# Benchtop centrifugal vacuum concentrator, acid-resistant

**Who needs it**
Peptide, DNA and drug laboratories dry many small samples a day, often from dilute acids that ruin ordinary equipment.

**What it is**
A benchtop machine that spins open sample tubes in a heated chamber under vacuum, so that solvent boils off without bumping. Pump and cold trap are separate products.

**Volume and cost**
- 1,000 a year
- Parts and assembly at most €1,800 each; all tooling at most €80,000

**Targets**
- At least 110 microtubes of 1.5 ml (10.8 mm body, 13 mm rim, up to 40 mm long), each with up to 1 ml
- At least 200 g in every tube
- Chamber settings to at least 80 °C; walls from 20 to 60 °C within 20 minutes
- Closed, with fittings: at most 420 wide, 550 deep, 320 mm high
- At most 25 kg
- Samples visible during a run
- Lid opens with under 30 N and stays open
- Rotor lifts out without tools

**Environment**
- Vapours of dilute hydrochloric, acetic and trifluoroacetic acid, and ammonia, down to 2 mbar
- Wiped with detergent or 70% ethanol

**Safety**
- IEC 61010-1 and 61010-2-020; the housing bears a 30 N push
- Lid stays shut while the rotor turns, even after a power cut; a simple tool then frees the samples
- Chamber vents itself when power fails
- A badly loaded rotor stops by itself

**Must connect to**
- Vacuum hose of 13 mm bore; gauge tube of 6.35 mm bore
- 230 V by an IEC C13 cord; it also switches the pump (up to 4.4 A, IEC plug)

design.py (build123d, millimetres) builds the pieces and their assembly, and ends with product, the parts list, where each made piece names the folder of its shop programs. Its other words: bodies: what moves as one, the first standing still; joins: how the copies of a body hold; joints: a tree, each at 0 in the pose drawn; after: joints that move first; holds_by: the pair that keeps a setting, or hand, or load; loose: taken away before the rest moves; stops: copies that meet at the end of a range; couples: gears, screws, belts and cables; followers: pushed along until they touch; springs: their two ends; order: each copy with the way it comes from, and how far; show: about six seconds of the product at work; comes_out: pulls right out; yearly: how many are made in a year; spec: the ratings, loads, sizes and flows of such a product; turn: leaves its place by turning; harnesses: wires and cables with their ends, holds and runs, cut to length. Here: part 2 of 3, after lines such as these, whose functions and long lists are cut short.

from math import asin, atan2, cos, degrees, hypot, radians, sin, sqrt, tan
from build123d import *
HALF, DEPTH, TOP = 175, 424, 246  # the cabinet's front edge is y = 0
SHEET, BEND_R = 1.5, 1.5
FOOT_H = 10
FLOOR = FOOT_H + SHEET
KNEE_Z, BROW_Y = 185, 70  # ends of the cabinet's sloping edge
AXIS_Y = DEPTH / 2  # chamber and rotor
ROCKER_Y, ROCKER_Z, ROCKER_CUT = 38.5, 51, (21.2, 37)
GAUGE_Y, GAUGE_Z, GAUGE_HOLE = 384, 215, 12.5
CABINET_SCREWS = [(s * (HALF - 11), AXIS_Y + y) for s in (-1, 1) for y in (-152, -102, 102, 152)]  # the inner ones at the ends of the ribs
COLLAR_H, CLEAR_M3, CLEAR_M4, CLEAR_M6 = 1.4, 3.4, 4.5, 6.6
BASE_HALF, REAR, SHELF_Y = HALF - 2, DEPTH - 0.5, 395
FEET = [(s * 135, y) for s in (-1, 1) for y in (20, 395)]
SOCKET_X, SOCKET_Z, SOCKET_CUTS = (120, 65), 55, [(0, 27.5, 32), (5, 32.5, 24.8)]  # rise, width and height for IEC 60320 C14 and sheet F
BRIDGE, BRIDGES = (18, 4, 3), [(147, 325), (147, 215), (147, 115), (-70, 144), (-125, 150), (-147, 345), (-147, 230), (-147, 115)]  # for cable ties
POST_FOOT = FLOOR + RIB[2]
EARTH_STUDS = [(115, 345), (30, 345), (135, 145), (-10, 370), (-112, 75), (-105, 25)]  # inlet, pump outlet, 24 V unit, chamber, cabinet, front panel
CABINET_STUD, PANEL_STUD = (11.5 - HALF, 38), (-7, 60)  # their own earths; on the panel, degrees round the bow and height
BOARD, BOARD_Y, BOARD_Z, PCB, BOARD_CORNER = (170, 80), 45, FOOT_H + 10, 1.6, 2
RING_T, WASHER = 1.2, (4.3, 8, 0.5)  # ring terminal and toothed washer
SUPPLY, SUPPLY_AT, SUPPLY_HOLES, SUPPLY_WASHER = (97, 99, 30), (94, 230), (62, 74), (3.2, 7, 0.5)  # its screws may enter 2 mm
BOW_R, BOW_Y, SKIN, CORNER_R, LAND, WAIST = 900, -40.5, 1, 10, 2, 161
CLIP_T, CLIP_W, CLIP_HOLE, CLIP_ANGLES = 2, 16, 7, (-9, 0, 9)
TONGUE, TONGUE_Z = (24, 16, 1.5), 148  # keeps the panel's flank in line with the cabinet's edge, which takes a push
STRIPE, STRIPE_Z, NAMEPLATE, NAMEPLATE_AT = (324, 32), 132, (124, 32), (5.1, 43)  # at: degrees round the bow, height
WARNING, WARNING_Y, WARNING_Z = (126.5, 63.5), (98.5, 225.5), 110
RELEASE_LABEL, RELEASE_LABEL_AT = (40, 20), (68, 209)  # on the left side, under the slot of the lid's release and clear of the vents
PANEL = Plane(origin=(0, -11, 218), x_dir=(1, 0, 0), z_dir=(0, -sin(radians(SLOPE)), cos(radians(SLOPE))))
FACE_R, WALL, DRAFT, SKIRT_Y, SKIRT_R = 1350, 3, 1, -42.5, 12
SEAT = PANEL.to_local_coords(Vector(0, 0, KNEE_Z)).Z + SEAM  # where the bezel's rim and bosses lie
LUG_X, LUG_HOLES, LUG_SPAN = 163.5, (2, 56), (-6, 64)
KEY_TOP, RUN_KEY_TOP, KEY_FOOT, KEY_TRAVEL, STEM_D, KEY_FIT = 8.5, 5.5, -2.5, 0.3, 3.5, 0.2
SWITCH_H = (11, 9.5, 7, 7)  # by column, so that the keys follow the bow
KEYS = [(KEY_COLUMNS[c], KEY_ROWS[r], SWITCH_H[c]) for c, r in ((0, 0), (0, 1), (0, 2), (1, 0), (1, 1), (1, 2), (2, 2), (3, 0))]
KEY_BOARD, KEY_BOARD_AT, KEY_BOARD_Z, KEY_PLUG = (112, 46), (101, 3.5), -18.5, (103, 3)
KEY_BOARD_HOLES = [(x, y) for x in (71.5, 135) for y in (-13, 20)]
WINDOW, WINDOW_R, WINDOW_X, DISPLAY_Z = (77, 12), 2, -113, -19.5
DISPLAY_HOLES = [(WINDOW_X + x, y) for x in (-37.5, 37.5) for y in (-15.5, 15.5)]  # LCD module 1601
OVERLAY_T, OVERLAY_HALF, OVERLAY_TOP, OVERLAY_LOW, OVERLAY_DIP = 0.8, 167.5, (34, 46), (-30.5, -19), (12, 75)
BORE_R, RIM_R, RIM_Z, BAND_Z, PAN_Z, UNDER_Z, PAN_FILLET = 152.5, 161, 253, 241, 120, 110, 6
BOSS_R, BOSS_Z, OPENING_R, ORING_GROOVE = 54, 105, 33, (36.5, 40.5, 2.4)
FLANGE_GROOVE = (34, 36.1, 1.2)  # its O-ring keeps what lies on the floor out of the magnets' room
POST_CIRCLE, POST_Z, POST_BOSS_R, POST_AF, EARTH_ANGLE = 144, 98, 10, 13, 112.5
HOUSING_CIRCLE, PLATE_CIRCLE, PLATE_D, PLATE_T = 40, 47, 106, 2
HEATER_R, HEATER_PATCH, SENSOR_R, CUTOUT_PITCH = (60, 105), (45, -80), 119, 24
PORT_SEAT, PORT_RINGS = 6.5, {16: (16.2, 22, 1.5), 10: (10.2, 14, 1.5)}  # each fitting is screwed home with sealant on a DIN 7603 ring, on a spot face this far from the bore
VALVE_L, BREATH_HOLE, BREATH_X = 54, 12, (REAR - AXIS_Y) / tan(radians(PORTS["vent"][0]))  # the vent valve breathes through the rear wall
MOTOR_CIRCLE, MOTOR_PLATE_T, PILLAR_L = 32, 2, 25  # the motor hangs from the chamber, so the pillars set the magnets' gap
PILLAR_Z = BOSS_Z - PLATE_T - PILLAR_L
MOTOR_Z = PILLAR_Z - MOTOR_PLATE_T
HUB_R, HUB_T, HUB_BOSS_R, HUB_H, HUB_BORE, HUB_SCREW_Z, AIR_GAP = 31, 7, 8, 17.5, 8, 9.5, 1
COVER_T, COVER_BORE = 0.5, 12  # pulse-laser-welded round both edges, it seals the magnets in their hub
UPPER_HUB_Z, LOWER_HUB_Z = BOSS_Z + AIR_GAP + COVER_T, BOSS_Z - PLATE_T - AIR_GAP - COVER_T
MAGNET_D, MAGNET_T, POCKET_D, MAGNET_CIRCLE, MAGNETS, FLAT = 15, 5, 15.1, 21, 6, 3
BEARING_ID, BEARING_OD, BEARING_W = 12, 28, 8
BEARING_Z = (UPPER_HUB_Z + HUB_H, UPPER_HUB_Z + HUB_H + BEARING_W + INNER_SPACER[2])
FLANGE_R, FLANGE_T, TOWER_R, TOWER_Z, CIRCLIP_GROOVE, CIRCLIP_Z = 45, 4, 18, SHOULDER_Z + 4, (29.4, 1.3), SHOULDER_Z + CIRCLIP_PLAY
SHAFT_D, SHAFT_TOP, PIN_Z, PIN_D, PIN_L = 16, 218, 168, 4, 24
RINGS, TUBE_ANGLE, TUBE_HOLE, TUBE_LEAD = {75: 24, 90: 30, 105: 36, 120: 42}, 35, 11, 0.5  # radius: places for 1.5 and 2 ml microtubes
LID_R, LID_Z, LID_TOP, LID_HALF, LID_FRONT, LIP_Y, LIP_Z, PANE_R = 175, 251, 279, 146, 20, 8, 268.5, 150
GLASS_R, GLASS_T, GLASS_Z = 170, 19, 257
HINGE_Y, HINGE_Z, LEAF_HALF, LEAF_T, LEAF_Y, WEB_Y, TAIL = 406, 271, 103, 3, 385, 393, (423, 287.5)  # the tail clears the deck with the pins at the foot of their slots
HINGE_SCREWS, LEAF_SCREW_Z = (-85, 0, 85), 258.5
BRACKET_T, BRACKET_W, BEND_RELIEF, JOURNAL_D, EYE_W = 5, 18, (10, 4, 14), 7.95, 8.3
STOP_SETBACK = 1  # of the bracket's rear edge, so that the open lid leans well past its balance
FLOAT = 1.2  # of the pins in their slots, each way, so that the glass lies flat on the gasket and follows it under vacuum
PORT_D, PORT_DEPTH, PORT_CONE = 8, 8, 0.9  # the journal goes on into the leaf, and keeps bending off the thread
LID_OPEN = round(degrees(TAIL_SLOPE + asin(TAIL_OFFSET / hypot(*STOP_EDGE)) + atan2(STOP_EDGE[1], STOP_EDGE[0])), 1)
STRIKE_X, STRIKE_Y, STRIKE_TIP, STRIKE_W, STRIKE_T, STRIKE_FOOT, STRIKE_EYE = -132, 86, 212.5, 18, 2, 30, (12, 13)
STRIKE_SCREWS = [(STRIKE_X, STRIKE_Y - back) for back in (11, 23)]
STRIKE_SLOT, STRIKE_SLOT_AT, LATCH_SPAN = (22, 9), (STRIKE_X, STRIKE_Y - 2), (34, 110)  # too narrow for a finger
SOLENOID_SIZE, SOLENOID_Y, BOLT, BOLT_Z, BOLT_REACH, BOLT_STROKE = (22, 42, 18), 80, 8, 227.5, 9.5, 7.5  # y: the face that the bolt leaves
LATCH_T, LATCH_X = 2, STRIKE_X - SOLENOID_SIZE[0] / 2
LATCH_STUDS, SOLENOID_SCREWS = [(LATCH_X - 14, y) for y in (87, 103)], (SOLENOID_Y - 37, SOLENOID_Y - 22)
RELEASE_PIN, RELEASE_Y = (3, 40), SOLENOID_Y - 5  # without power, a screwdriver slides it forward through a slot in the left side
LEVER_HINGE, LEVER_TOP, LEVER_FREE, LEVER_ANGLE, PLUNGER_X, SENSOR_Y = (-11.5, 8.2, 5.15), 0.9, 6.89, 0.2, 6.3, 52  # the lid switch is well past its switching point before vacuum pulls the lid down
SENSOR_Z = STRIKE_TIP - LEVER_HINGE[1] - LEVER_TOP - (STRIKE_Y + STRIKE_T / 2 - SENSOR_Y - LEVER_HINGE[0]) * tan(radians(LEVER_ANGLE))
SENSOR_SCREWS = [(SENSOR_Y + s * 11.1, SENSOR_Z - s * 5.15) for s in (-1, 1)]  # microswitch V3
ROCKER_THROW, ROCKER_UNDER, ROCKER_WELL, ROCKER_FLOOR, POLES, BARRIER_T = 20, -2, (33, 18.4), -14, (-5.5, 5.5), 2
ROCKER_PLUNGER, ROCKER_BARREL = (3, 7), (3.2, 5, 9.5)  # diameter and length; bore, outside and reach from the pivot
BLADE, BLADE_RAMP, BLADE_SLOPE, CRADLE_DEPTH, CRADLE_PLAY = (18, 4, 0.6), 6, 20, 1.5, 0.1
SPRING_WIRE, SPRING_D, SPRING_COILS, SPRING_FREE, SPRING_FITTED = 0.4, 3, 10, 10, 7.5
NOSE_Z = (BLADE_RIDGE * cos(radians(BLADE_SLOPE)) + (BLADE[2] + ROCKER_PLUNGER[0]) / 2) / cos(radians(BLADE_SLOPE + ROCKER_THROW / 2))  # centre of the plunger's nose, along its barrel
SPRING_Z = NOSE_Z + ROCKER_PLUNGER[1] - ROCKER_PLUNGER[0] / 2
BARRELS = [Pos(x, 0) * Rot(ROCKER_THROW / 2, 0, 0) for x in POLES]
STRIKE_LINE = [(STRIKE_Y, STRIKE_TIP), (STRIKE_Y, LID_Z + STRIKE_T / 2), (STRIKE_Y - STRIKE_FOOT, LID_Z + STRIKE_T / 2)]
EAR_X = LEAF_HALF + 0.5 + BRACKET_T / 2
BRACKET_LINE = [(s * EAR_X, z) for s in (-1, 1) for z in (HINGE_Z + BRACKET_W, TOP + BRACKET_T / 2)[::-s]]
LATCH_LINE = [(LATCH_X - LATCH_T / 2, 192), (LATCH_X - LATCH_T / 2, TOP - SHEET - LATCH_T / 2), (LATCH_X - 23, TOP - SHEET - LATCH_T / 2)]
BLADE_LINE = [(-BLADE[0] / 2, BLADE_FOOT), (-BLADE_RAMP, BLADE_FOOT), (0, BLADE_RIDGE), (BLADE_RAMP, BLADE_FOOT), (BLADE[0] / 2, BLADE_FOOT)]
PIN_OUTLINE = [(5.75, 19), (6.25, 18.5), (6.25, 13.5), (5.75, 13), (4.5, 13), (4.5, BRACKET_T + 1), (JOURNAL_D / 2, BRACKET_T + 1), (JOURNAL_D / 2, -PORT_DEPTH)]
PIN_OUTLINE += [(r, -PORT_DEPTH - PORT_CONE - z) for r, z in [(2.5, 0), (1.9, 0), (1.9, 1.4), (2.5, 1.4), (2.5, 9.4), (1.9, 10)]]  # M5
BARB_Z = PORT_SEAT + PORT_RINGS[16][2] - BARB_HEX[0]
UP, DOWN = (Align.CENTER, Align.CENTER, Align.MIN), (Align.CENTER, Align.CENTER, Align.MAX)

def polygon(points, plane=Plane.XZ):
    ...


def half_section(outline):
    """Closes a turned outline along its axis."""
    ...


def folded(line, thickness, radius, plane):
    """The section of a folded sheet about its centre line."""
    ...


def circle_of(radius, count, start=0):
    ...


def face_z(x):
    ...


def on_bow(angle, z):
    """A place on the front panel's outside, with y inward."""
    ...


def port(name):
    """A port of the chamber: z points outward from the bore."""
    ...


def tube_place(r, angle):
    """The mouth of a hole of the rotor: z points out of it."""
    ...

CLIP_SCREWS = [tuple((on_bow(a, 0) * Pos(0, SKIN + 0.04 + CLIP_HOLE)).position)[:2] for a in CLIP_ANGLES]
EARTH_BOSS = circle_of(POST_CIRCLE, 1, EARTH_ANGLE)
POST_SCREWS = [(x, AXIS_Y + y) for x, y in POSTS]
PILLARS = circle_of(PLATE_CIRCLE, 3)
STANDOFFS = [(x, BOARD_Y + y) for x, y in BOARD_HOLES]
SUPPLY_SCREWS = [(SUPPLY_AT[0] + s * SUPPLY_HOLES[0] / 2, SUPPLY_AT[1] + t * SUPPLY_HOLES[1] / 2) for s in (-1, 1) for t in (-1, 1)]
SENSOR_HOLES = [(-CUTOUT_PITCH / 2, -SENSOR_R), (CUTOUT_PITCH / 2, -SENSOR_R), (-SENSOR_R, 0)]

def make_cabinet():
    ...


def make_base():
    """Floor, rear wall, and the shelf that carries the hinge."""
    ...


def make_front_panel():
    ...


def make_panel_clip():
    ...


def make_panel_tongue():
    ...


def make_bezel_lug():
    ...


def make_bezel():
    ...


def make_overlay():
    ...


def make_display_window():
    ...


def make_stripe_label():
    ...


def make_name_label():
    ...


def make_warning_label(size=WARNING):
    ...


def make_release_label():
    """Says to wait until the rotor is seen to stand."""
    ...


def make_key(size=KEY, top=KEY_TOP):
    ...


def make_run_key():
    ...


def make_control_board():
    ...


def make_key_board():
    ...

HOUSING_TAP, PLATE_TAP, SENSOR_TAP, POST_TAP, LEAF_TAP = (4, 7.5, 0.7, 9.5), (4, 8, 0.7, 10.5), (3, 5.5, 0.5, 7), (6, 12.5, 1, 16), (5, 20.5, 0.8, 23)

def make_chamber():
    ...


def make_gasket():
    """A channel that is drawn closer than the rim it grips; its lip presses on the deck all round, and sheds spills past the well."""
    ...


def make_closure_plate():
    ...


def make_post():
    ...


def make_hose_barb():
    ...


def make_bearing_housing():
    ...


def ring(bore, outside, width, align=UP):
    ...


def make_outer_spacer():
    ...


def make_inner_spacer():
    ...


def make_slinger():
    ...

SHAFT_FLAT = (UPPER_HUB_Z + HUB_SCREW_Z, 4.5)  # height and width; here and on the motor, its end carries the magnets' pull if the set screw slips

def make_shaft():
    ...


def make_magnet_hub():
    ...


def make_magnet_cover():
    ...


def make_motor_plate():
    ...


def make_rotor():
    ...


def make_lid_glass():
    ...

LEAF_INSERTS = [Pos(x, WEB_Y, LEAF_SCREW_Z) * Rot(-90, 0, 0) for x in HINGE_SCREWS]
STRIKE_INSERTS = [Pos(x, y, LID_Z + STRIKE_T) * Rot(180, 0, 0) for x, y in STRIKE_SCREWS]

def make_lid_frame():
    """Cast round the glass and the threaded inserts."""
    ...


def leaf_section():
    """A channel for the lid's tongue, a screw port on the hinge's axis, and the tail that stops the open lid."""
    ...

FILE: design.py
def make_hinge_leaf():
    screw_port = revolve(half_section([(PORT_D / 2, 0), (PORT_D / 2, -PORT_DEPTH), (LEAF_TAP[0] / 2, -PORT_DEPTH - PORT_CONE), (LEAF_TAP[0] / 2, -LEAF_TAP[1])]), Axis.Z)
    with BuildPart() as leaf:
        extrude(Plane.YZ * leaf_section(), amount=LEAF_HALF, both=True)
        with Locations([Pos(s * LEAF_HALF, HINGE_Y, HINGE_Z) * Rot(0, 90 * s, 0) for s in (-1, 1)]):
            add(screw_port, mode=Mode.SUBTRACT)
        with Locations(LEAF_INSERTS):
            Cylinder(CLEAR_M4 / 2, LEAF_T, align=UP, mode=Mode.SUBTRACT)
    return leaf.part


def make_hinge_bracket():
    with BuildPart() as bracket:
        extrude(folded(BRACKET_LINE, BRACKET_T, BRACKET_T, Plane.XZ), amount=BRACKET_W / 2, both=True)
        with BuildSketch(Plane.YZ):
            with Locations((0, HINGE_Z - 20)):
                SlotCenterToCenter(40, BRACKET_W, rotation=90)
            with Locations((0, HINGE_Z)):
                SlotCenterToCenter(2 * FLOAT, EYE_W, rotation=90, mode=Mode.SUBTRACT)
        extrude(amount=HALF, both=True, mode=Mode.INTERSECT)
        with Locations([(s * EAR_X, BRACKET_W / 2, TOP) for s in (-1, 1)]):  # the tail's corners clear the bends
            Box(*(2 * size for size in BEND_RELIEF), mode=Mode.SUBTRACT)
        with Locations((0, BRACKET_W / 2, TOP)):
            Box(2 * EAR_X, 2 * STOP_SETBACK, 2 * BRACKET_T, mode=Mode.SUBTRACT)
        with Locations([(x, 0, TOP) for x in HINGE_SCREWS]):
            Hole(CLEAR_M4 / 2)
    return bracket.part


def make_hinge_pin():
    with BuildPart() as pin:
        revolve(half_section(PIN_OUTLINE), Axis.Z)
    return pin.part


def make_strike():
    with BuildPart() as strike:
        extrude(folded(STRIKE_LINE, STRIKE_T, STRIKE_T, Plane.YZ.offset(STRIKE_X)), amount=STRIKE_W / 2, both=True)
        with BuildSketch(Plane.XZ.offset(-STRIKE_Y)):
            with Locations((STRIKE_X, BOLT_Z)):
                RectangleRounded(*STRIKE_EYE, 1)
        extrude(amount=STRIKE_T, both=True, mode=Mode.SUBTRACT)
        with Locations([(x, y, LID_Z) for x, y in STRIKE_SCREWS]):
            Hole(CLEAR_M4 / 2)
    return strike.part


def make_latch_bracket():
    with BuildPart() as bracket:
        extrude(folded(LATCH_LINE, LATCH_T, LATCH_T, Plane.XZ.offset(-LATCH_SPAN[0])), amount=LATCH_SPAN[1] - LATCH_SPAN[0], dir=(0, 1, 0))
        with Locations((LATCH_X, 0, TOP - SHEET - 2 * LATCH_T - 2)):  # passes under the bezel
            Box(60, 2 * (BROW_Y + 2), 10, align=UP, mode=Mode.SUBTRACT)
        with Locations([(x, y, TOP) for x, y in LATCH_STUDS]):
            Hole(CLEAR_M4 / 2)
        with BuildSketch(Plane.YZ.offset(LATCH_X)):
            with Locations([(y, BOLT_Z) for y in SOLENOID_SCREWS]):
                Circle(CLEAR_M3 / 2)
            with Locations((RELEASE_Y - BOLT_STROKE / 2, BOLT_Z)):
                SlotCenterToCenter(BOLT_STROKE, RELEASE_PIN[0] + 2)
            with Locations(SENSOR_SCREWS):
                Circle(1.5)  # M3
        extrude(amount=-LATCH_T, mode=Mode.SUBTRACT)
    return bracket.part


# Bought parts, by their outside sizes

def stepped(*steps):
    """Rounds on one axis: (diameter, from, to)."""
    with BuildPart() as part:
        for d, start, end in steps:
            with Locations((0, 0, start)):
                Cylinder(d / 2, end - start, align=UP)
    return part.part


def make_screw(d, length, head, high, socket=False):
    with BuildPart() as screw:
        revolve(half_section([(0.3 * head, high), (head / 2, 0.4 * high), (head / 2, 0), (d / 2, 0), (d / 2, 0.12 * d - length), (0.39 * d, -length)]), Axis.Z)
        with BuildSketch(Plane.XY.offset(high)):
            if socket:
                RegularPolygon(0.32 * d, 6, major_radius=False)
            else:
                Rectangle(0.9 * d, 0.2 * d)
                Rectangle(0.2 * d, 0.9 * d)
        extrude(amount=-0.55 * high, mode=Mode.SUBTRACT)
    return screw.part


def make_nut(d, flats, high):
    with BuildPart() as nut:
        with BuildSketch():
            RegularPolygon(flats / 2, 6, major_radius=False)
            Circle(d / 2, mode=Mode.SUBTRACT)
        extrude(amount=high)
    return nut.part


def make_insert():
    return ring(4, 5, 8, DOWN)


def make_pillar():
    with BuildPart() as pillar:
        add(make_nut(4, 7, PILLAR_L))
        add(stepped((4, 9, PILLAR_L + 8)))
    return pillar.part


def make_foot():
    with BuildPart() as foot:
        revolve(polygon([(2.15, 0), (10, 0), (8.5, -FOOT_H), (4.5, -FOOT_H), (4.5, -2.8), (2.15, -2.8)]), Axis.Z)
    return foot.part


def make_o_ring(groove, cord):
    with BuildPart() as o_ring:
        Torus(groove[0] + cord / 2, cord / 2)
    return o_ring.part


def make_circlip():
    with BuildPart() as clip:
        with BuildSketch():
            Circle(CIRCLIP_GROOVE[0] / 2)
            with Locations((0, -0.55)):
                Circle(12.35, mode=Mode.SUBTRACT)
            with Locations((-4.7, -11.2), (4.7, -11.2)):
                Circle(2.2)
                Circle(1, mode=Mode.SUBTRACT)
            Rectangle(5.4, 16, align=(Align.CENTER, Align.MAX), mode=Mode.SUBTRACT)
        extrude(amount=1.2)
    return clip.part


def make_motor():
    with BuildPart() as motor:
        add(stepped((85, -38, 0), (26, 0, 2)))
        Cylinder(HUB_BORE / 2 + 0.05, 40, mode=Mode.SUBTRACT)
        with PolarLocations(MOTOR_CIRCLE, 4, 45):
            Cylinder(2, 7, align=DOWN, mode=Mode.SUBTRACT)
    return motor.part


def make_motor_shaft():
    with BuildPart() as shaft:
        add(stepped((HUB_BORE - 0.02, -19.9, 24)))
        with Locations((FLAT + 2, 0, LOWER_HUB_Z - HUB_SCREW_Z - MOTOR_Z)):
            Box(4, 10, SHAFT_FLAT[1], mode=Mode.SUBTRACT)
    return shaft.part


def make_heater():
    with BuildPart() as heater:
        add(ring(2 * HEATER_R[0], 2 * HEATER_R[1], 2))
        with Locations(HEATER_PATCH):  # patch over the leads
            Box(16, 16, 3, align=DOWN)
    return heater.part


def make_cutout():
    with BuildPart() as cutout:
        with BuildSketch():
            SlotOverall(32, 8)
            with Locations((-CUTOUT_PITCH / 2, 0), (CUTOUT_PITCH / 2, 0)):
                Circle(CLEAR_M3 / 2, mode=Mode.SUBTRACT)
        extrude(amount=0.7)
        add(stepped((17, 0, 2.1), (15, 2.1, 11)))
        with Locations((-6, 0, 11), (6, 0, 11)):
            Box(0.8, 6.3, 9, align=UP)
    return cutout.part


def make_vent_valve():
    with BuildPart() as valve:
        add(stepped((10, 0, 8), (26, 18, 48), (11, 48, VALVE_L)))
        with Locations((0, 0, 8)):
            add(make_nut(1, 17, 10))
        Cylinder(1.5, 18, align=UP, mode=Mode.SUBTRACT)
    return valve.part


def make_gauge_elbow():
    with BuildPart() as elbow:
        add(stepped((10, 0, 8), (14, 8, 9.5)))
        with Locations((0, 0, 17)):
            Box(14, 14, 15)
            Cylinder(5.5, 18, rotation=(-90, 0, 0), align=UP)
        Cylinder(2, 17, align=UP, mode=Mode.SUBTRACT)
    return elbow.part


def make_socket(inlet):
    """The fused inlet or the pump's outlet; z = 0 is the outside of the wall."""
    rise, w, h = SOCKET_CUTS[0 if inlet else 1]
    with BuildPart() as socket:
        with BuildSketch(Pos(0, rise)):
            RectangleRounded(w + 3.5, h + 4, 2)
        extrude(amount=3)
        with Locations((0, rise)):
            Box(w - 0.4, h - 0.4, 24, align=DOWN)
        for s in (-1, 1):
            extrude(Pos(s * w / 2, rise) * polygon([(-0.5 * s, -1.6), (0.75 * s, -1.6), (-0.5 * s, -8.5)]), amount=4, both=True)
        with BuildSketch(Plane.XY.offset(3)):
            Polygon((-12.3, -3.3), (12.3, -3.3), (12.3, 8.3), (7.3, 13.3), (-7.3, 13.3), (-12.3, 8.3), align=None)
            if not inlet:
                Polygon((-11, -2), (11, -2), (11, 7.8), (6.8, 12), (-6.8, 12), (-11, 7.8), align=None, mode=Mode.SUBTRACT)
        extrude(amount=-16.5, mode=Mode.SUBTRACT)
        with Locations((-7, 3), (7, 3), (0, 7)):
            with Locations((0, 0, -13.5)):
                Box(2, 4, 15, align=UP) if inlet else Box(2.4, 4.6, 17, align=UP, mode=Mode.SUBTRACT)
            with Locations((0, 0, -24)):
                Box(0.8, 6.3, 8, align=DOWN)
        if inlet:
            with Locations((0, -10.2, 3)):  # fuse drawer
                Box(24, 8, 1, mode=Mode.SUBTRACT)
    return socket.part


def make_supply():
    w, length, h = SUPPLY
    with BuildPart() as supply:
        Box(w, length, 17, align=UP)
        with Locations((0, 8.5, 0)):
            Box(w, length - 17, h, align=UP)
        with Locations([(9.5 * k - 23.75, 8.5 - length / 2, 0) for k in range(6)]):  # barriers between the terminals
            Box(1.5, 17, 25, align=UP)
        with GridLocations(*SUPPLY_HOLES, 2, 2):
            Cylinder(1.5, 3.5, align=UP, mode=Mode.SUBTRACT)
    return supply.part


def make_rocker_housing():
    with BuildPart() as housing:
        with BuildSketch():
            RectangleRounded(26, 43, 2.5)
        extrude(amount=2.5)
        chamfer(housing.edges().group_by(Axis.Z)[-1], 0.8)
        Box(ROCKER_CUT[0] - 0.3, ROCKER_CUT[1] - 0.3, 17, align=DOWN)
        for s in (-1, 1):
            extrude(polygon([(s * 18.2, -1.6), (s * 19.1, -1.6), (s * 18.2, -11)], Plane.YZ), amount=5, both=True)
        with BuildSketch(Plane.XY.offset(2.5)):
            SlotOverall(*ROCKER_WELL, rotation=90)
        extrude(amount=ROCKER_FLOOR + CRADLE_DEPTH - 2.5, mode=Mode.SUBTRACT)
        with Locations([(x, 0, ROCKER_FLOOR) for x in POLES]):  # a cradle for each blade
            Box(BLADE[1] + CRADLE_PLAY, BLADE[0] + CRADLE_PLAY, CRADLE_DEPTH, align=UP, mode=Mode.SUBTRACT)
        end, knee = ROCKER_WELL[0] / 2 + 1, ROCKER_UNDER * tan(radians(ROCKER_THROW / 2))
        stops = [(-end, ROCKER_UNDER), (knee, ROCKER_UNDER), (end, ROCKER_UNDER - (end - knee) * tan(radians(ROCKER_THROW)))]
        extrude(polygon([*stops, (end, ROCKER_FLOOR), (-end, ROCKER_FLOOR)], Plane.YZ), amount=BARRIER_T / 2, both=True)  # parts the poles, and stops the rocker both ways
        Cylinder(1.05, 20, rotation=(0, 90, 0), mode=Mode.SUBTRACT)
        with Locations([(x, y, -17) for x in POLES for y in (-7, 7)]):
            Box(6.3, 0.8, 9, align=DOWN)
    return housing.part


def make_rocker():
    with BuildPart() as rocker:
        with BuildSketch(Plane.YZ):
            with BuildLine():
                ThreePointArc((-15.2, 2.6), (-2, 4.6), (10.5, 10))
                ThreePointArc((10.5, 10), (14.4, 4), (14.8, ROCKER_UNDER))
                Polyline((14.8, ROCKER_UNDER), (-15.2, ROCKER_UNDER), (-15.2, 2.6))
            make_face()
        extrude(amount=9, both=True)
        with BuildSketch(Plane.XY.offset(-3)):
            SlotOverall(29.5, 17.6, rotation=90)
        extrude(amount=15, mode=Mode.INTERSECT)
        Cylinder(1, 19.8, rotation=(0, 90, 0))
        bore, outside, reach = ROCKER_BARREL
        with Locations([place * Pos(0, 0, -reach) for place in BARRELS]):
            Cylinder(outside / 2, reach, align=UP)
            Cylinder(bore / 2, reach + SPRING_Z + SPRING_FITTED, align=UP, mode=Mode.SUBTRACT)
    return rocker.part


def make_rocker_plunger():
    """The centre of its round nose is the origin."""
    d, length = ROCKER_PLUNGER
    with BuildPart() as plunger:
        with BuildSketch(Plane.XZ):
            with BuildLine():
                CenterArc((0, 0), d / 2, -90, 90)
                Polyline((d / 2, 0), (d / 2, length - d / 2), (0, length - d / 2), (0, -d / 2))
            make_face()
        revolve(axis=Axis.Z)
    return plunger.part


def make_contact_blade():
    with BuildPart() as blade:
        extrude(folded(BLADE_LINE, BLADE[2], BLADE[2], Plane.YZ), amount=BLADE[1] / 2, both=True)
    return blade.part


def make_display():
    with BuildPart() as display:
        Box(80, 36, PCB, align=DOWN)
        with Locations([(x - WINDOW_X, y) for x, y in DISPLAY_HOLES]):
            Hole(1.25)
        Box(71.3, 24.3, 7.6, align=UP)
        with Locations((10, 0, -PCB)):  # I2C board with its socket
            Box(42, 18, 3, align=DOWN)
            with Locations((10, 0, 0)):
                Box(12.4, 5.8, 10, align=DOWN)
    return display.part


def make_switch():
    with BuildPart() as switch:
        Box(6, 6, 3.5, align=UP)
        with Locations((0, -2.25), (0, 2.25)):
            Box(9, 0.7, 0.3, align=UP)
        with Locations((0, 0, 2.5 - KEY_TRAVEL)):
            Cylinder(STEM_D / 2 + 0.05, 3, align=UP, mode=Mode.SUBTRACT)
            Cylinder(2.35, 0.5 + KEY_TRAVEL, align=UP, mode=Mode.SUBTRACT)
    return switch.part


def make_solenoid():
    """The bolt leaves it at the origin, toward +y."""
    behind = (Align.CENTER, Align.MAX, Align.CENTER)
    with BuildPart() as solenoid:
        Box(*SOLENOID_SIZE, align=behind)
        Box(BOLT + 0.1, 30 + BOLT_STROKE, BOLT + 0.1, align=behind, mode=Mode.SUBTRACT)
        with BuildSketch(Plane.YZ):
            with Locations((RELEASE_Y - SOLENOID_Y - BOLT_STROKE / 2, 0)):
                SlotCenterToCenter(BOLT_STROKE, RELEASE_PIN[0] + 0.2)
        extrude(amount=LATCH_X - STRIKE_X, mode=Mode.SUBTRACT)
        with Locations([Pos(LATCH_X - STRIKE_X, y - SOLENOID_Y) * Rot(0, 90, 0) for y in SOLENOID_SCREWS]):
            Cylinder(1.5, 5, align=UP, mode=Mode.SUBTRACT)
    return solenoid.part


def make_latch_bolt():
    """The strike of a closing lid pushes it back by its bevel."""
    half = BOLT / 2
    with BuildPart() as bolt:
        extrude(polygon([(-30, -half), (BOLT_REACH, -half), (BOLT_REACH, 0.5 - half), (1, half), (-30, half)], Plane.YZ), amount=half, both=True)
        with Locations((0, RELEASE_Y - SOLENOID_Y)):
            Cylinder(RELEASE_PIN[0] / 2, BOLT, rotation=(0, 90, 0), mode=Mode.SUBTRACT)
    return bolt.part


def make_lid_switch():
    x, y, z = LEVER_HINGE
    with BuildPart() as case:
        with BuildSketch():
            RectangleRounded(27.8, 15.9, 1)
            with Locations([(u - SENSOR_Y, v - SENSOR_Z) for u, v in SENSOR_SCREWS]):
                Circle(1.55, mode=Mode.SUBTRACT)
        extrude(amount=2 * z)
        with Locations((x, y - 0.05, 1.2), (x, y - 0.05, 2 * z - 1.2)):
            Box(3, 2, 2.4)
        with Locations(LEVER_HINGE):
            Cylinder(0.8, 8.3, mode=Mode.SUBTRACT)
        with Locations((0, 0, 2 * z)):
            Box(14, 8, 0.5, mode=Mode.SUBTRACT)
        with Locations((PLUNGER_X, 7.95, z)):
            Cylinder(2, 12, rotation=(90, 0, 0), mode=Mode.SUBTRACT)
        for tab in (Pos(-9, -11.45, z) * Rot(0, 0, -90), Pos(17.4, 4.5, z), Pos(17.4, -1.5, z)):
            with Locations(tab):
                Box(9, 0.5, 4.8)
                with Locations((1.5, 0)):
                    Cylinder(0.8, 1, rotation=(90, 0, 0), mode=Mode.SUBTRACT)
    return case.part


def make_lid_switch_lever():
    """Free, with the plunger under it."""
    with BuildPart() as lever:
        with Locations(Pos(LEVER_HINGE) * Rot(0, 0, LEVER_FREE)):
            Cylinder(0.7, 8.1)
            with Locations((0, LEVER_TOP)):
                Box(50, 0.5, 4.4, align=(Align.MIN, Align.MAX, Align.CENTER))
        with Locations((PLUNGER_X, 10.85, LEVER_HINGE[2])):
            Cylinder(1.5, 4, rotation=(90, 0, 0), align=UP)
    return lever.part


TUBE_CAP = Pos(-5.8, 0, 0.6) * Rot(0, 40, 0) * Pos(-12, 0)


def make_tube():
    """A 1.5 ml microtube with its cap open."""
    with BuildPart() as tube:
        revolve(polygon([(4.5, 1.2), (6.5, 1.2), (6.5, 0), (5.4, 0), (5.3, -20), (1.8, -38), (0, -38.8), (0, -37.8), (1.1, -37.3), (4.4, -20)]), Axis.Z)
        with Locations(TUBE_CAP):
            Box(12, 4, 0.5, align=(Align.MIN, Align.CENTER, Align.CENTER))
            add(stepped((13, -0.6, 0.6), (9, 0.6, 4)))
    return tube.part


# Places
FLIP = Rot(180, 0, 0)
CENTRE = Pos(0, AXIS_Y, 0)
FACE = PANEL.location
UPPER_HUB = CENTRE * Pos(0, 0, UPPER_HUB_Z)
LOWER_HUB = CENTRE * Pos(0, 0, LOWER_HUB_Z) * FLIP
RIGHT_WALL = Plane.YZ.offset(HALF).location
ROCKER_AT = RIGHT_WALL * Pos(ROCKER_Y, ROCKER_Z)
ROCKER_SPRINGS = [ROCKER_AT * place * Pos(0, 0, SPRING_Z) for place in BARRELS]
GAUGE_AT = Pos(-HALF, GAUGE_Y, GAUGE_Z) * Rot(0, -90, 0)
SOCKETS = [Plane((x, REAR, SOCKET_Z), x_dir=(-1, 0, 0), z_dir=(0, 1, 0)).location for x in SOCKET_X]
CUTOUT_AT = CENTRE * Pos(0, -SENSOR_R, UNDER_Z) * FLIP
SOLENOID_AT = Pos(STRIKE_X, SOLENOID_Y, BOLT_Z)
LID_SWITCH_AT = Plane.YZ.offset(LATCH_X).location * Pos(SENSOR_Y, SENSOR_Z)
SWITCHES = [FACE * Pos(x, y, KEY_BOARD_Z) for x, y, _ in KEYS]
CAPS = [FACE * Pos(x, y, KEY_BOARD_Z + h) for x, y, h in KEYS]
BONDS = [Pos(x, y, FLOOR) for x, y in EARTH_STUDS] + [Pos(*CABINET_STUD, FLOOR + SHEET), on_bow(*PANEL_STUD) * Pos(0, SKIN + 1) * Rot(-90, 0, 0)]  # seats of the ring terminals
CHAMBER_BOND = CENTRE * Pos(*EARTH_BOSS[0], POST_Z) * FLIP
TUBES = [CENTRE * tube_place(max(RINGS), angle) * Pos(0, 0, 0.1) for angle in (0, 180)]  # a balanced pair
WINDOW_AT = FACE * Pos(WINDOW_X, 0, face_z(WINDOW_X)) * Rot(0, degrees(asin(WINDOW_X / FACE_R)), 0) * Pos(0, 0, -OVERLAY_T)

if __name__ == "__main__":
    pan3x4, pan3x5, pan3x6, pan3x16 = (make_screw(3, n, 5.6, 2.4) for n in (4, 5, 6, 16))
    pan4x6, pan4x8, pan4x10 = (make_screw(4, n, 8, 3.1) for n in (6, 8, 10))
    button4x8, button4x10, button6x12 = *(make_screw(4, n, 7.6, 2.2, True) for n in (8, 10)), make_screw(6, 12, 10.5, 3.3, True)
    tapping22, tapping29, tapping35 = make_screw(2.2, 6.5, 4.2, 1.8), make_screw(2.9, 9.5, 5.5, 2.4), make_screw(3.5, 9.5, 6.6, 2.9)
    nut, stud, standoff, foot, insert = make_nut(4, 7, 3.2), stepped((4, 0, 12)), ring(3, 4.2, 10), make_foot(), make_insert()
    clip, lug, post, hub, pin, key, label = make_panel_clip(), make_bezel_lug(), make_post(), make_magnet_hub(), make_hinge_pin(), make_key(), make_warning_label()
    magnet, set_screw, washer, switch, tube = stepped((MAGNET_D, 0, MAGNET_T)), stepped((4, -5, 0)), ring(*WASHER), make_switch(), make_tube()
    tongue, supply_washer, cover, pillar, port_ring = make_panel_tongue(), ring(*SUPPLY_WASHER), make_magnet_cover(), make_pillar(), ring(*PORT_RINGS[10])
    inner_ring, outer_ring = ring(BEARING_ID, 17.1, BEARING_W), ring(17.3, BEARING_OD, BEARING_W)
    plunger, blade, spring = make_rocker_plunger(), make_contact_blade(), ring(SPRING_D - 2 * SPRING_WIRE, SPRING_D, SPRING_FITTED)
    stems = {h: stepped((4.6, 2.5, 3), (STEM_D, 3, h)) for h in SWITCH_H}
    assembly = Compound(children=[
        Location() * make_base(),  # Base-1
        Location() * make_cabinet(),  # Cabinet-1
        Location() * make_front_panel(),  # Front panel-1
        *[on_bow(a, FLOOR) * Pos(0, SKIN + 0.04) * clip for a in CLIP_ANGLES],  # Panel clip
        *[Plane((s * (HALF - SHEET), 0, TONGUE_Z), x_dir=(0, 1, 0), z_dir=(-s, 0, 0)).location * tongue for s in (-1, 1)],  # Panel tongue
        *[Pos(x, y, FOOT_H) * FLIP * pan4x6 for x, y in CLIP_SCREWS + CABINET_SCREWS],  # Case screw
        *[Pos(x, y, FOOT_H) * foot for x, y in FEET],  # Foot
        *[Pos(x, y, FOOT_H - 2.8) * FLIP * pan4x8 for x, y in FEET],  # Foot screw
        on_bow(0, STRIPE_Z) * Rot(90, 0, 0) * make_stripe_label(),  # Stripe label-1
        on_bow(*NAMEPLATE_AT) * Rot(90, 0, 0) * make_name_label(),  # Name label-1
        *[RIGHT_WALL * Pos(y, WARNING_Z) * label for y in WARNING_Y],  # Warning label
        Plane((-HALF, *RELEASE_LABEL_AT), x_dir=(0, -1, 0), z_dir=(-1, 0, 0)).location * make_release_label(),  # Release label-1
        *[FACE * Pos(s * (HALF - SHEET), sum(LUG_SPAN) / 2, SEAT) * Rot(0, 0, 90 - 90 * s) * lug for s in (-1, 1)],  # Bezel lug
        FACE * make_bezel(),  # Bezel-1
        *[FACE * Pos(s * LUG_X, y, SEAT - SHEET) * FLIP * tapping35 for s in (-1, 1) for y in LUG_HOLES],  # Bezel screw
        FACE * make_overlay(),  # Overlay-1
        WINDOW_AT * make_display_window(),  # Display window-1
        FACE * Pos(WINDOW_X, 0, DISPLAY_Z) * make_display(),  # Display-1
        *[FACE * Pos(x, y, DISPLAY_Z - PCB) * FLIP * tapping22 for x, y in DISPLAY_HOLES],  # Display screw
        FACE * Pos(*KEY_BOARD_AT, KEY_BOARD_Z - PCB) * make_key_board(),  # Key board-1
        *[FACE * Pos(x, y, KEY_BOARD_Z - PCB) * FLIP * tapping29 for x, y in KEY_BOARD_HOLES],  # Key board screw
        *[place * switch for place in SWITCHES[:3]],  # Tall switch
        *[place * switch for place in SWITCHES[3:6]],  # Middle switch
        *[place * switch for place in SWITCHES[6:]],  # Low switch
        *[place * stems[SWITCH_H[0]] for place in SWITCHES[:3]],  # Tall switch stem
        *[place * stems[SWITCH_H[1]] for place in SWITCHES[3:6]],  # Middle switch stem
        *[place * stems[SWITCH_H[2]] for place in SWITCHES[6:]],  # Low switch stem
        *[place * key for place in CAPS[:5]],  # Blue key
        *[place * key for place in CAPS[5:7]],  # Green key
        CAPS[7] * make_run_key(),  # Run key-1
        ROCKER_AT * make_rocker_housing(),  # Power switch-1
        ROCKER_AT * make_rocker(),  # Power rocker-1
        *[ROCKER_AT * place * Pos(0, 0, NOSE_Z) * plunger for place in BARRELS],  # Rocker plunger
        *[place * spring for place in ROCKER_SPRINGS],  # Rocker spring
        *[ROCKER_AT * Pos(x, 0) * blade for x in POLES],  # Contact blade
        SOCKETS[0] * make_socket(True),  # Mains inlet-1
        SOCKETS[1] * make_socket(False),  # Pump outlet-1
        *[place * Pos(0, 0, -SHEET) * stud for place in BONDS[:-1]],  # Earth stud
        BONDS[-1] * stepped((5.5, -1, 0), (4, 0, 9)),  # Panel stud-1
        *[place * Pos(0, 0, RING_T) * washer for place in (*BONDS, CHAMBER_BOND)],  # Earth washer
        *[place * Pos(0, 0, RING_T + WASHER[2]) * nut for place in BONDS],  # Earth nut
        CHAMBER_BOND * Pos(0, 0, RING_T + WASHER[2]) * pan4x8,  # Earth screw-1
        Pos(*SUPPLY_AT, FLOOR) * make_supply(),  # Power supply-1
        *[Pos(x, y, FOOT_H) * FLIP * supply_washer for x, y in SUPPLY_SCREWS],  # Supply washer
        *[Pos(x, y, FOOT_H - SUPPLY_WASHER[2]) * FLIP * pan3x4 for x, y in SUPPLY_SCREWS],  # Supply screw
        *[Pos(x, y, FOOT_H) * standoff for x, y in STANDOFFS],  # Standoff
        Pos(0, BOARD_Y, BOARD_Z) * make_control_board(),  # Control board-1
        *[Pos(x, y, BOARD_Z + PCB) * pan3x6 for x, y in STANDOFFS],  # Board screw
        *[CENTRE * Pos(x, y, PILLAR_Z) * pillar for x, y in PILLARS],  # Motor pillar
        CENTRE * Pos(0, 0, MOTOR_Z) * make_motor_plate(),  # Motor plate-1
        *[CENTRE * Pos(x, y, MOTOR_Z) * FLIP * button4x8 for x, y in PILLARS],  # Pillar screw
        CENTRE * Pos(0, 0, MOTOR_Z) * make_motor(),  # Motor-1
        CENTRE * Pos(0, 0, MOTOR_Z) * make_motor_shaft(),  # Motor shaft-1
        *[CENTRE * Pos(x, y, PILLAR_Z) * pan4x8 for x, y in circle_of(MOTOR_CIRCLE, 4, 45)],  # Motor screw
        *[place * hub for place in (LOWER_HUB, UPPER_HUB)],  # Magnet hub

        *[place * Pos(x, y) * magnet for place in (LOWER_HUB, UPPER_HUB) for x, y in circle_of(MAGNET_CIRCLE, MAGNETS)],  # Magnet
        *[place * Pos(0, 0, -COVER_T) * cover for place in (LOWER_HUB, UPPER_HUB)],  # Magnet cover
        *[place * Pos(FLAT + 5, 0, HUB_SCREW_Z) * Rot(0, 90, 0) * set_screw for place in (LOWER_HUB, UPPER_HUB)],  # Set screw
        CENTRE * make_chamber(),  # Chamber-1
        *[Pos(x, y, POST_Z) * post for x, y in POST_SCREWS],  # Post
        *[Pos(x, y, POST_FOOT - SHEET) * FLIP * button6x12 for x, y in POST_SCREWS],  # Post screw
        CENTRE * Pos(0, 0, BOSS_Z + ORING_GROOVE[2] / 2) * make_o_ring(ORING_GROOVE, 3),  # O-ring-1
        CENTRE * Pos(0, 0, PAN_Z - FLANGE_GROOVE[2] / 2) * make_o_ring(FLANGE_GROOVE, 1.5),  # Flange O-ring-1
        CENTRE * Pos(0, 0, BOSS_Z - PLATE_T) * make_closure_plate(),  # Closure plate-1
        *[CENTRE * Pos(x, y, BOSS_Z - PLATE_T) * FLIP * pan4x8 for x, y in circle_of(PLATE_CIRCLE, 3, 60)],  # Plate screw
        CENTRE * Pos(0, 0, UNDER_Z - 2) * make_heater(),  # Heater-1
        CUTOUT_AT * make_cutout(),  # Thermal cut-out-1
        *[CENTRE * Pos(x, y, UNDER_Z - 0.7) * FLIP * pan3x5 for x, y in SENSOR_HOLES[:2]],  # Cut-out screw
        CENTRE * Pos(*SENSOR_HOLES[2], UNDER_Z) * stepped((7, -8, 0), (3, 0, 4.5)),  # Thermistor-1
        CENTRE * port("pump") * Pos(0, 0, BARB_Z) * make_hose_barb(),  # Hose barb-1
        CENTRE * port("pump") * Pos(0, 0, PORT_SEAT) * ring(*PORT_RINGS[16]),  # Barb sealing ring-1
        *[CENTRE * port(name) * Pos(0, 0, PORT_SEAT) * port_ring for name in ("vent", "gauge")],  # Port sealing ring
        CENTRE * port("vent") * make_vent_valve(),  # Vent valve-1
        CENTRE * port("gauge") * make_gauge_elbow(),  # Gauge elbow-1
        GAUGE_AT * stepped((9, -20, -10), (12, -10, 0), (19, 0, 5), (16, 5, 13)),  # Gauge coupling-1
        GAUGE_AT * Pos(0, 0, -SHEET - 6) * make_nut(12, 18, 6),  # Coupling nut-1
        CENTRE * make_bearing_housing(),  # Bearing housing-1
        *[CENTRE * Pos(x, y, PAN_Z + FLANGE_T) * pan4x10 for x, y in circle_of(HOUSING_CIRCLE, 3, 90)],  # Housing screw
        *[CENTRE * Pos(0, 0, z) * inner_ring for z in BEARING_Z],  # Bearing inner ring
        *[CENTRE * Pos(0, 0, z) * outer_ring for z in BEARING_Z],  # Bearing outer ring
        CENTRE * Pos(0, 0, BEARING_Z[0] + BEARING_W) * make_outer_spacer(),  # Bearing spacer-1
        CENTRE * Pos(0, 0, BEARING_Z[0] + BEARING_W) * make_inner_spacer(),  # Inner spacer-1
        CENTRE * Pos(0, 0, CIRCLIP_Z + 0.05) * make_circlip(),  # Circlip-1
        CENTRE * Pos(0, 0, TOWER_Z + 1) * make_slinger(),  # Slinger-1
        CENTRE * make_shaft(),  # Shaft-1
        CENTRE * Pos(-PIN_L / 2, 0, PIN_Z) * Rot(0, 90, 0) * stepped((PIN_D, 0, PIN_L), (PIN_D + 0.1, PIN_L / 3, 2 * PIN_L / 3)),  # Drive pin-1
        CENTRE * make_rotor(),  # Rotor-1
        *[place * tube for place in TUBES],  # Tube
        CENTRE * make_gasket(),  # Lid gasket-1
        Location() * make_lid_frame(),  # Lid frame-1
        CENTRE * Pos(0, 0, GLASS_Z) * make_lid_glass(),  # Lid glass-1
        *[place * insert for place in LEAF_INSERTS],  # Leaf insert
        *[place * insert for place in STRIKE_INSERTS],  # Strike insert
        Location() * make_strike(),  # Strike-1
        *[place * Pos(0, 0, STRIKE_T) * button4x8 for place in STRIKE_INSERTS],  # Strike screw
        Location() * make_hinge_leaf(),  # Hinge leaf-1
        *[place * Pos(0, 0, LEAF_T) * button4x10 for place in LEAF_INSERTS],  # Leaf screw
        Pos(0, HINGE_Y) * make_hinge_bracket(),  # Hinge bracket-1
        *[Pos(x, HINGE_Y, TOP + BRACKET_T) * button4x10 for x in HINGE_SCREWS],  # Hinge screw
        *[Pos(s * LEAF_HALF, HINGE_Y, HINGE_Z) * Rot(0, 90 * s, 0) * pin for s in (-1, 1)],  # Hinge pin
        Location() * make_latch_bracket(),  # Latch bracket-1
        *[Pos(x, y, TOP) * FLIP * stud for x, y in LATCH_STUDS],  # Latch stud
        *[Pos(x, y, TOP - SHEET - LATCH_T) * FLIP * nut for x, y in LATCH_STUDS],  # Latch nut
        SOLENOID_AT * make_solenoid(),  # Latch solenoid-1
        SOLENOID_AT * make_latch_bolt(),  # Latch bolt-1
        Pos(STRIKE_X + BOLT / 2, RELEASE_Y, BOLT_Z) * Rot(0, -90, 0) * stepped((RELEASE_PIN[0], 0, RELEASE_PIN[1])),  # Release pin-1
        *[Pos(LATCH_X - LATCH_T, y, BOLT_Z) * Rot(0, -90, 0) * pan3x6 for y in SOLENOID_SCREWS],  # Solenoid screw
        LID_SWITCH_AT * make_lid_switch(),  # Lid switch-1
        LID_SWITCH_AT * Pos(LEVER_HINGE) * Rot(0, 0, LEVER_ANGLE - LEVER_FREE) * Pos(LEVER_HINGE).inverse() * make_lid_switch_lever(),  # Lid switch lever-1
        *[Pos(LATCH_X + 2 * LEVER_HINGE[2], y, z) * Rot(0, 90, 0) * pan3x16 for y, z in SENSOR_SCREWS],  # Lid switch screw
    ])


def made(folder, material, finish, **more):
    return {"folder": folder, "material": material, "finish": finish, **more}


def unit(name, material, finish, grams, **more):
    return {"bought": name, "material": material, "finish": finish, "grams": grams, **more}


def thread(male, d, pitch, start, end):
    return {"male": male, "d": d, "pitch": pitch, "from": list(start), "to": list(end)}


def xyz(place, *point):
    return [round(v, 2) for v in (place * Pos(*point)).position]


def way(place, *direction):
    return [round(v, 4) for v in (place * Pos(*direction)).position - place.position]


def each(name, first, last=None):
    """Copies 1 to first, or first to last."""
    return [f"{name}-{k}" for k in (range(first, last + 1) if last else range(1, first + 1))]


def put(copies, source=None, travel=30, **more):
    return {"put": [copies] if isinstance(copies, str) else copies, **({"from": source, "travel": travel} if source else {}), **more}


def group(name, *steps):
    return {"group": name, "steps": list(steps)}


def act(name, joint, start, end, grip, at, by, curve, source="worked"):
    return {"act": name, "joint": joint, "from": start, "to": end, "grip": grip, "at": at, "hold": "Cabinet-1", "by": by, "curve": curve, "source": source}


LIP, LID_CURVE = [0, LIP_Y + 5, LIP_Z], [[angle, round(26 * cos(radians(angle)), 1)] for angle in (0, 30, 60, 90, LID_OPEN)]  # N at the lip
ABOVE, BELOW, LEFT, RIGHT, AHEAD, BEHIND = [0, 0, 1], [0, 0, -1], [-1, 0, 0], [1, 0, 0], [0, -1, 0], [0, 1, 0]
OUT, IN = way(FACE, 0, 0, 1), way(FACE, 0, 0, -1)
WHITE, LINING, GREY, BLUE, GREEN = "#d6d3cf paint", "#a8a8a4 paint", "#7b838c", "#1150c8 plastic", "#1fc865 plastic"
KEY_COPIES = each("Blue key", 5) + each("Green key", 2) + ["Run key-1"]
SWITCH_COPIES = each("Tall switch", 3) + each("Middle switch", 3) + each("Low switch", 2)
STEM_COPIES = [name.replace("-", " stem-") for name in SWITCH_COPIES]
PE, USUAL = "0.75 mm2 green-yellow", "usual values for such parts"
KEY_JOINTS = ["program 1", "program 2", "program 3", "up", "down", "select", "preheat", "run"]
MOTOR = "brushless motor 24 V 30 W, 1.7 A, 1800 rpm, with a driver inside that brakes at PWM 0, 85 x 38, shaft 8 mm with a closed flat"
SOLENOID = "locking solenoid 24 V 4 W, continuous duty, locked by its spring, power to release, bevelled bolt 8 x 8, stroke 7.5, with a contact that closes when the bolt is out"
LID_IS_OPEN = {"latch": BOLT_STROKE, "lid.turn": LID_OPEN}
LID_SWITCH = "lever microswitch V3, long lever 50 mm, 5 A 250 V"
ROCKER = ("rocker switch 43 x 26, cut-out 37 x 21.2, 2-pole, 16 A 250 V, 5 N, "
          f"with a compression spring in each pole: wire {SPRING_WIRE}, outer {SPRING_D}, free length {SPRING_FREE}, {SPRING_COILS} active coils, 1.5 N/mm")
PLUNGER_COPIES, SPRING_COPIES, BLADE_COPIES = (each(name, len(POLES)) for name in ("Rocker plunger", "Rocker spring", "Contact blade"))
CLICKS = [list(copies) for copies in zip(PLUNGER_COPIES, BLADE_COPIES)]
ROCKER_CURVE = [[0, 0], [0.5, 5], [4.5, 4.7], [10, 0.9], [11.5, 0], [15.5, -2.2], [19.5, -2.4], [ROCKER_THROW, 5]]  # N at the raised end
STANDARD = {"Case screw": "ISO7045 M4x6", "Foot screw": "ISO7045 M4x8", "Bezel screw": "TAPPING 3.5x9.5", "Display screw": "TAPPING 2.2x6.5", "Key board screw": "TAPPING 2.9x9.5",
            "Earth stud": "STUD M4x12", "Earth nut": "ISO4032 M4", "Earth screw": "ISO7045 M4x8", "Supply screw": "ISO7045 M3x4", "Supply washer": "ISO7089 M3",
            "Standoff": "STANDOFF M3x10", "Board screw": "ISO7045 M3x6", "Pillar screw": "ISO7380 M4x8",
            "Motor screw": "ISO7045 M4x8", "Post screw": "ISO7380 M6x12", "Plate screw": "ISO7045 M4x8", "Cut-out screw": "ISO7045 M3x5", "Coupling nut": "ISO4035 M12x1",
            "Leaf insert": "INSERT M4x8", "Strike insert": "INSERT M4x8", "Strike screw": "ISO7380 M4x8", "Leaf screw": "ISO7380 M4x10", "Hinge screw": "ISO7380 M4x10", "Latch stud": "STUD M4x12", "Latch nut": "ISO4032 M4",
            "Solenoid screw": "ISO7045 M3x6", "Lid switch screw": "ISO7045 M3x16", "Release pin": "ISO2338 3x40"}
ACID_PROOF = {"Set screw": "ISO4026 M4x5", "Housing screw": "ISO7045 M4x10"}  # in the vapour


def plug(ref, board="Control board-1", **more):
    return {"board": board, "ref": ref, **more}


def terminals(copy, by, out, **pins):
    return {"on": copy, "by": by, "out": out, "pins": pins, "at": [round(sum(v) / len(pins), 2) for v in zip(*pins.values())]}


def lead(copy, at, out, row):
    return {"on": copy, "by": "lead", "at": at, "out": out, "row": row, "pitch": 2.5}


def bond(copy, place, out):
    return {"on": copy, "by": "ring M4", "at": xyz(place), "out": out, "row": way(place, 0, 0, 1)}


def earth(k, out=BEHIND):
    return bond(f"Earth stud-{k + 1}", BONDS[k], out)


def earth_wire(name, after, start, end, length, size=PE):
    return {"name": f"{name} earth", "after": after, "ends": {"base": start, "part": end}, "runs": [["base", length, "part"]], "wires": [["PE", "base.1", "part.1", size]]}


def tie(k, d):
    return {"tie": "Base-1", "at": [*BRIDGES[k], FLOOR + BRIDGE[2] + d / 2], "along": BEHIND}


def taped(x):
    """Inside the bezel's skirt."""
    return {"by": "tape", "on": "Bezel-1", "at": [x, round(SKIRT_Y + WALL + 1.8 + x * x / (2 * BOW_R), 1), WAIST + 7], "along": ABOVE}


def socket_tabs(copy, place, live):
    """IEC 60320: seen from outside with earth up, live is on the left (-1) of an inlet and on the right (1) of an outlet."""
    return terminals(copy, "spade 6.3", AHEAD, L=xyz(place, 7 * live, 3, -30), N=xyz(place, -7 * live, 3, -30), PE=xyz(place, 0, 7, -30))


def rocker_tabs(y):
    return terminals("Power switch-1", "spade 6.3", LEFT, L=xyz(ROCKER_AT, 5.5, y, -24), N=xyz(ROCKER_AT, -5.5, y, -24)) | {"after": "Power switch-1"}


def supply_screws(**pins):
    return terminals("Power supply-1", "fork M3.5", AHEAD, **{name: [SUPPLY_AT[0] + 9.5 * k, SUPPLY_AT[1] - 41, FLOOR + 17] for name, k in pins.items()}) | {"row": ABOVE}


def pair(start, end, amps):
    """Live and neutral; a plug of the board numbers them 1 and 3."""
    return [[net, *(f"{e}.{pin if e == 'board' else net}" for e in (start, end)), f"0.75 mm2 {colour}", amps] for net, pin, colour in (("L", 1, "brown"), ("N", 3, "blue"))]


def straight(nets, end, size, colours, amps=0.05):
    """Pin for pin from a plug of the board."""
    return [[net, f"board.{k}", f"{end}.{k}", f"{size} {colour}", amps] for k, (net, colour) in enumerate(zip(nets.split(), colours.split()), 1)]


HARNESSES = [
    {"name": "Mains", "after": "Earth nut-1",
     "ends": {"inlet": socket_tabs("Mains inlet-1", SOCKETS[0], -1), "outlet": socket_tabs("Pump outlet-1", SOCKETS[1], 1), "switch": rocker_tabs(-7), "board": plug("J4"),
              "earth1": earth(0), "earth2": earth(1)},
     "holds": {"rear": tie(0, 6), "middle": tie(1, 6), "front": tie(2, 6)},
     "runs": [["inlet", 85, "rear", 112, "middle", 102, "front", 100, "switch"], ["outlet", 125, [105, 350, 45], "rear"], ["front", 148, [105, 55, 62], "board"], ["inlet", 70, "earth1"], ["outlet", 80, "earth2"]],
     "wires": [*pair("inlet", "switch", 6), ["L_PUMP", "board.1", "outlet.L", "0.75 mm2 black", 4.4], ["N", "board.3", "outlet.N", "0.75 mm2 blue", 4.4],
               ["PE", "inlet.PE", "earth1.1", PE], ["PE", "outlet.PE", "earth2.1", PE]]},
    {"name": "Switched mains", "after": "Power switch-1", "ends": {"switch": rocker_tabs(7), "board": plug("J1")},
     "runs": [["switch", 95, [100, 25, 72], "board"]], "wires": pair("switch", "board", 6)},
    {"name": "Supply feed", "after": "Earth nut-1", "ends": {"board": plug("J2"), "unit": supply_screws(L=2, N=1, PE=0), "earth": earth(2, LEFT)},
     "runs": [["board", 140, [76, 105, 62], "unit"], ["unit", 50, "earth"]], "wires": [*pair("board", "unit", 0.4), ["PE", "unit.PE", "earth.1", PE]]},
    earth_wire("Chamber", "Post screw-1", earth(3, LEFT), bond("Earth screw-1", CHAMBER_BOND, BEHIND), 115, "0.75 mm2 silicone green-yellow"),
    earth_wire("Cabinet", "Case screw-4", earth(4, LEFT), earth(6, RIGHT), 65),
    earth_wire("Front panel", "Case screw-4", earth(5, AHEAD), bond("Panel stud-1", BONDS[-1], ABOVE), 135),
    {"name": "24 V", "after": "Earth nut-1", "ends": {"board": plug("J5"), "unit": supply_screws(plus=-2, minus=-1)},
     "runs": [["board", 140, [35, 110, 52], "unit"]], "wires": [["+24V", "unit.plus", "board.1", "AWG20 red", 2], ["GND", "unit.minus", "board.2", "AWG20 black", 2]]},
    {"name": "Motor", "after": "Post screw-1", "ends": {"board": plug("J6"), "motor": lead("Motor-1", [-42.5, AXIS_Y, MOTOR_Z - 30], LEFT, BEHIND)}, "holds": {"tie": tie(3, 4)},
     "runs": [["motor", 95, "tie", 95, [-45, 100, 45], "board"]], "wires": straight("V_MOTOR GND PWM TACHO", "motor", "AWG22", "red black white yellow", 1.7)},
    {"name": "Heater", "after": "Post screw-1",
     "ends": {"board": plug("J3"), "heater": lead("Heater-1", xyz(CENTRE, HEATER_PATCH[0], HEATER_PATCH[1] - 8, UNDER_Z - 3.5), AHEAD, RIGHT),
              "cutout": terminals("Thermal cut-out-1", "spade 6.3", BELOW, A=xyz(CUTOUT_AT, -6, 0, 18), B=xyz(CUTOUT_AT, 6, 0, 18))},
     "holds": {"fork": {"at": [45, 72, 76], "along": [-1, 1, 0]}}, "runs": [["board", 55, "fork", 65, "heater"], ["fork", 65, [15, 88, 64], "cutout"]],
     "wires": [["L_HEAT", "board.1", "cutout.A", "0.75 mm2 silicone brown", 1.3], ["L_MAT", "cutout.B", "heater.1", "0.75 mm2 silicone white", 1.3], ["N", "heater.2", "board.3", "0.75 mm2 silicone blue", 1.3]]},
    {"name": "Thermistor", "after": "Post screw-1", "ends": {"board": plug("J7"), "sensor": lead("Thermistor-1", xyz(CENTRE, *SENSOR_HOLES[2], UNDER_Z - 8), BELOW, RIGHT)}, "holds": {"tie": tie(4, 2.5)},
     "runs": [["sensor", 125, "tie", 135, [-70, 100, 48], "board"]], "wires": straight("NTC GND", "sensor", "AWG26 PTFE", "white black")},
    {"name": "Vent valve", "after": "Post screw-1", "ends": {"board": plug("J8"), "coil": lead("Vent valve-1", xyz(CENTRE * port("vent"), 13, 0, 34), BELOW, RIGHT)},
     "holds": {"wall": {"by": "tape", "on": "Base-1", "at": [-85, REAR - SHEET - 1.6, 90], "along": ABOVE}, "rear": tie(5, 2.5), "middle": tie(6, 2.5), "front": tie(7, 2.5)},
     "runs": [["coil", 105, "wall", 145, "rear", 120, "middle", 120, "front", 125, [-115, 88, 48], "board"]],
     "wires": [["+24V", "board.1", "coil.1", "AWG24 red", 0.17], ["VALVE_ON", "board.3", "coil.2", "AWG24 violet", 0.17]]},
    {"name": "Gauge hose", "after": "Post screw-1",
     "ends": {"elbow": {"on": "Gauge elbow-1", "by": "fitting", "at": xyz(CENTRE * port("gauge"), 0, 18, 17), "out": way(port("gauge"), 0, 1, 0)},
              "coupling": {"on": "Gauge coupling-1", "by": "fitting", "at": xyz(GAUGE_AT, 0, 0, -20), "out": RIGHT}},
     "runs": [["elbow", 340, [-88, 372, 185], [-82, 380, 115], [-110, 385, 85], [-138, 385, 115], [-128, 385, 185], "coupling"]],  # the loop lets the cover lift right off
     "cables": [{"kind": "PFA hose", "d": 6, "from": "elbow", "to": "coupling"}]},
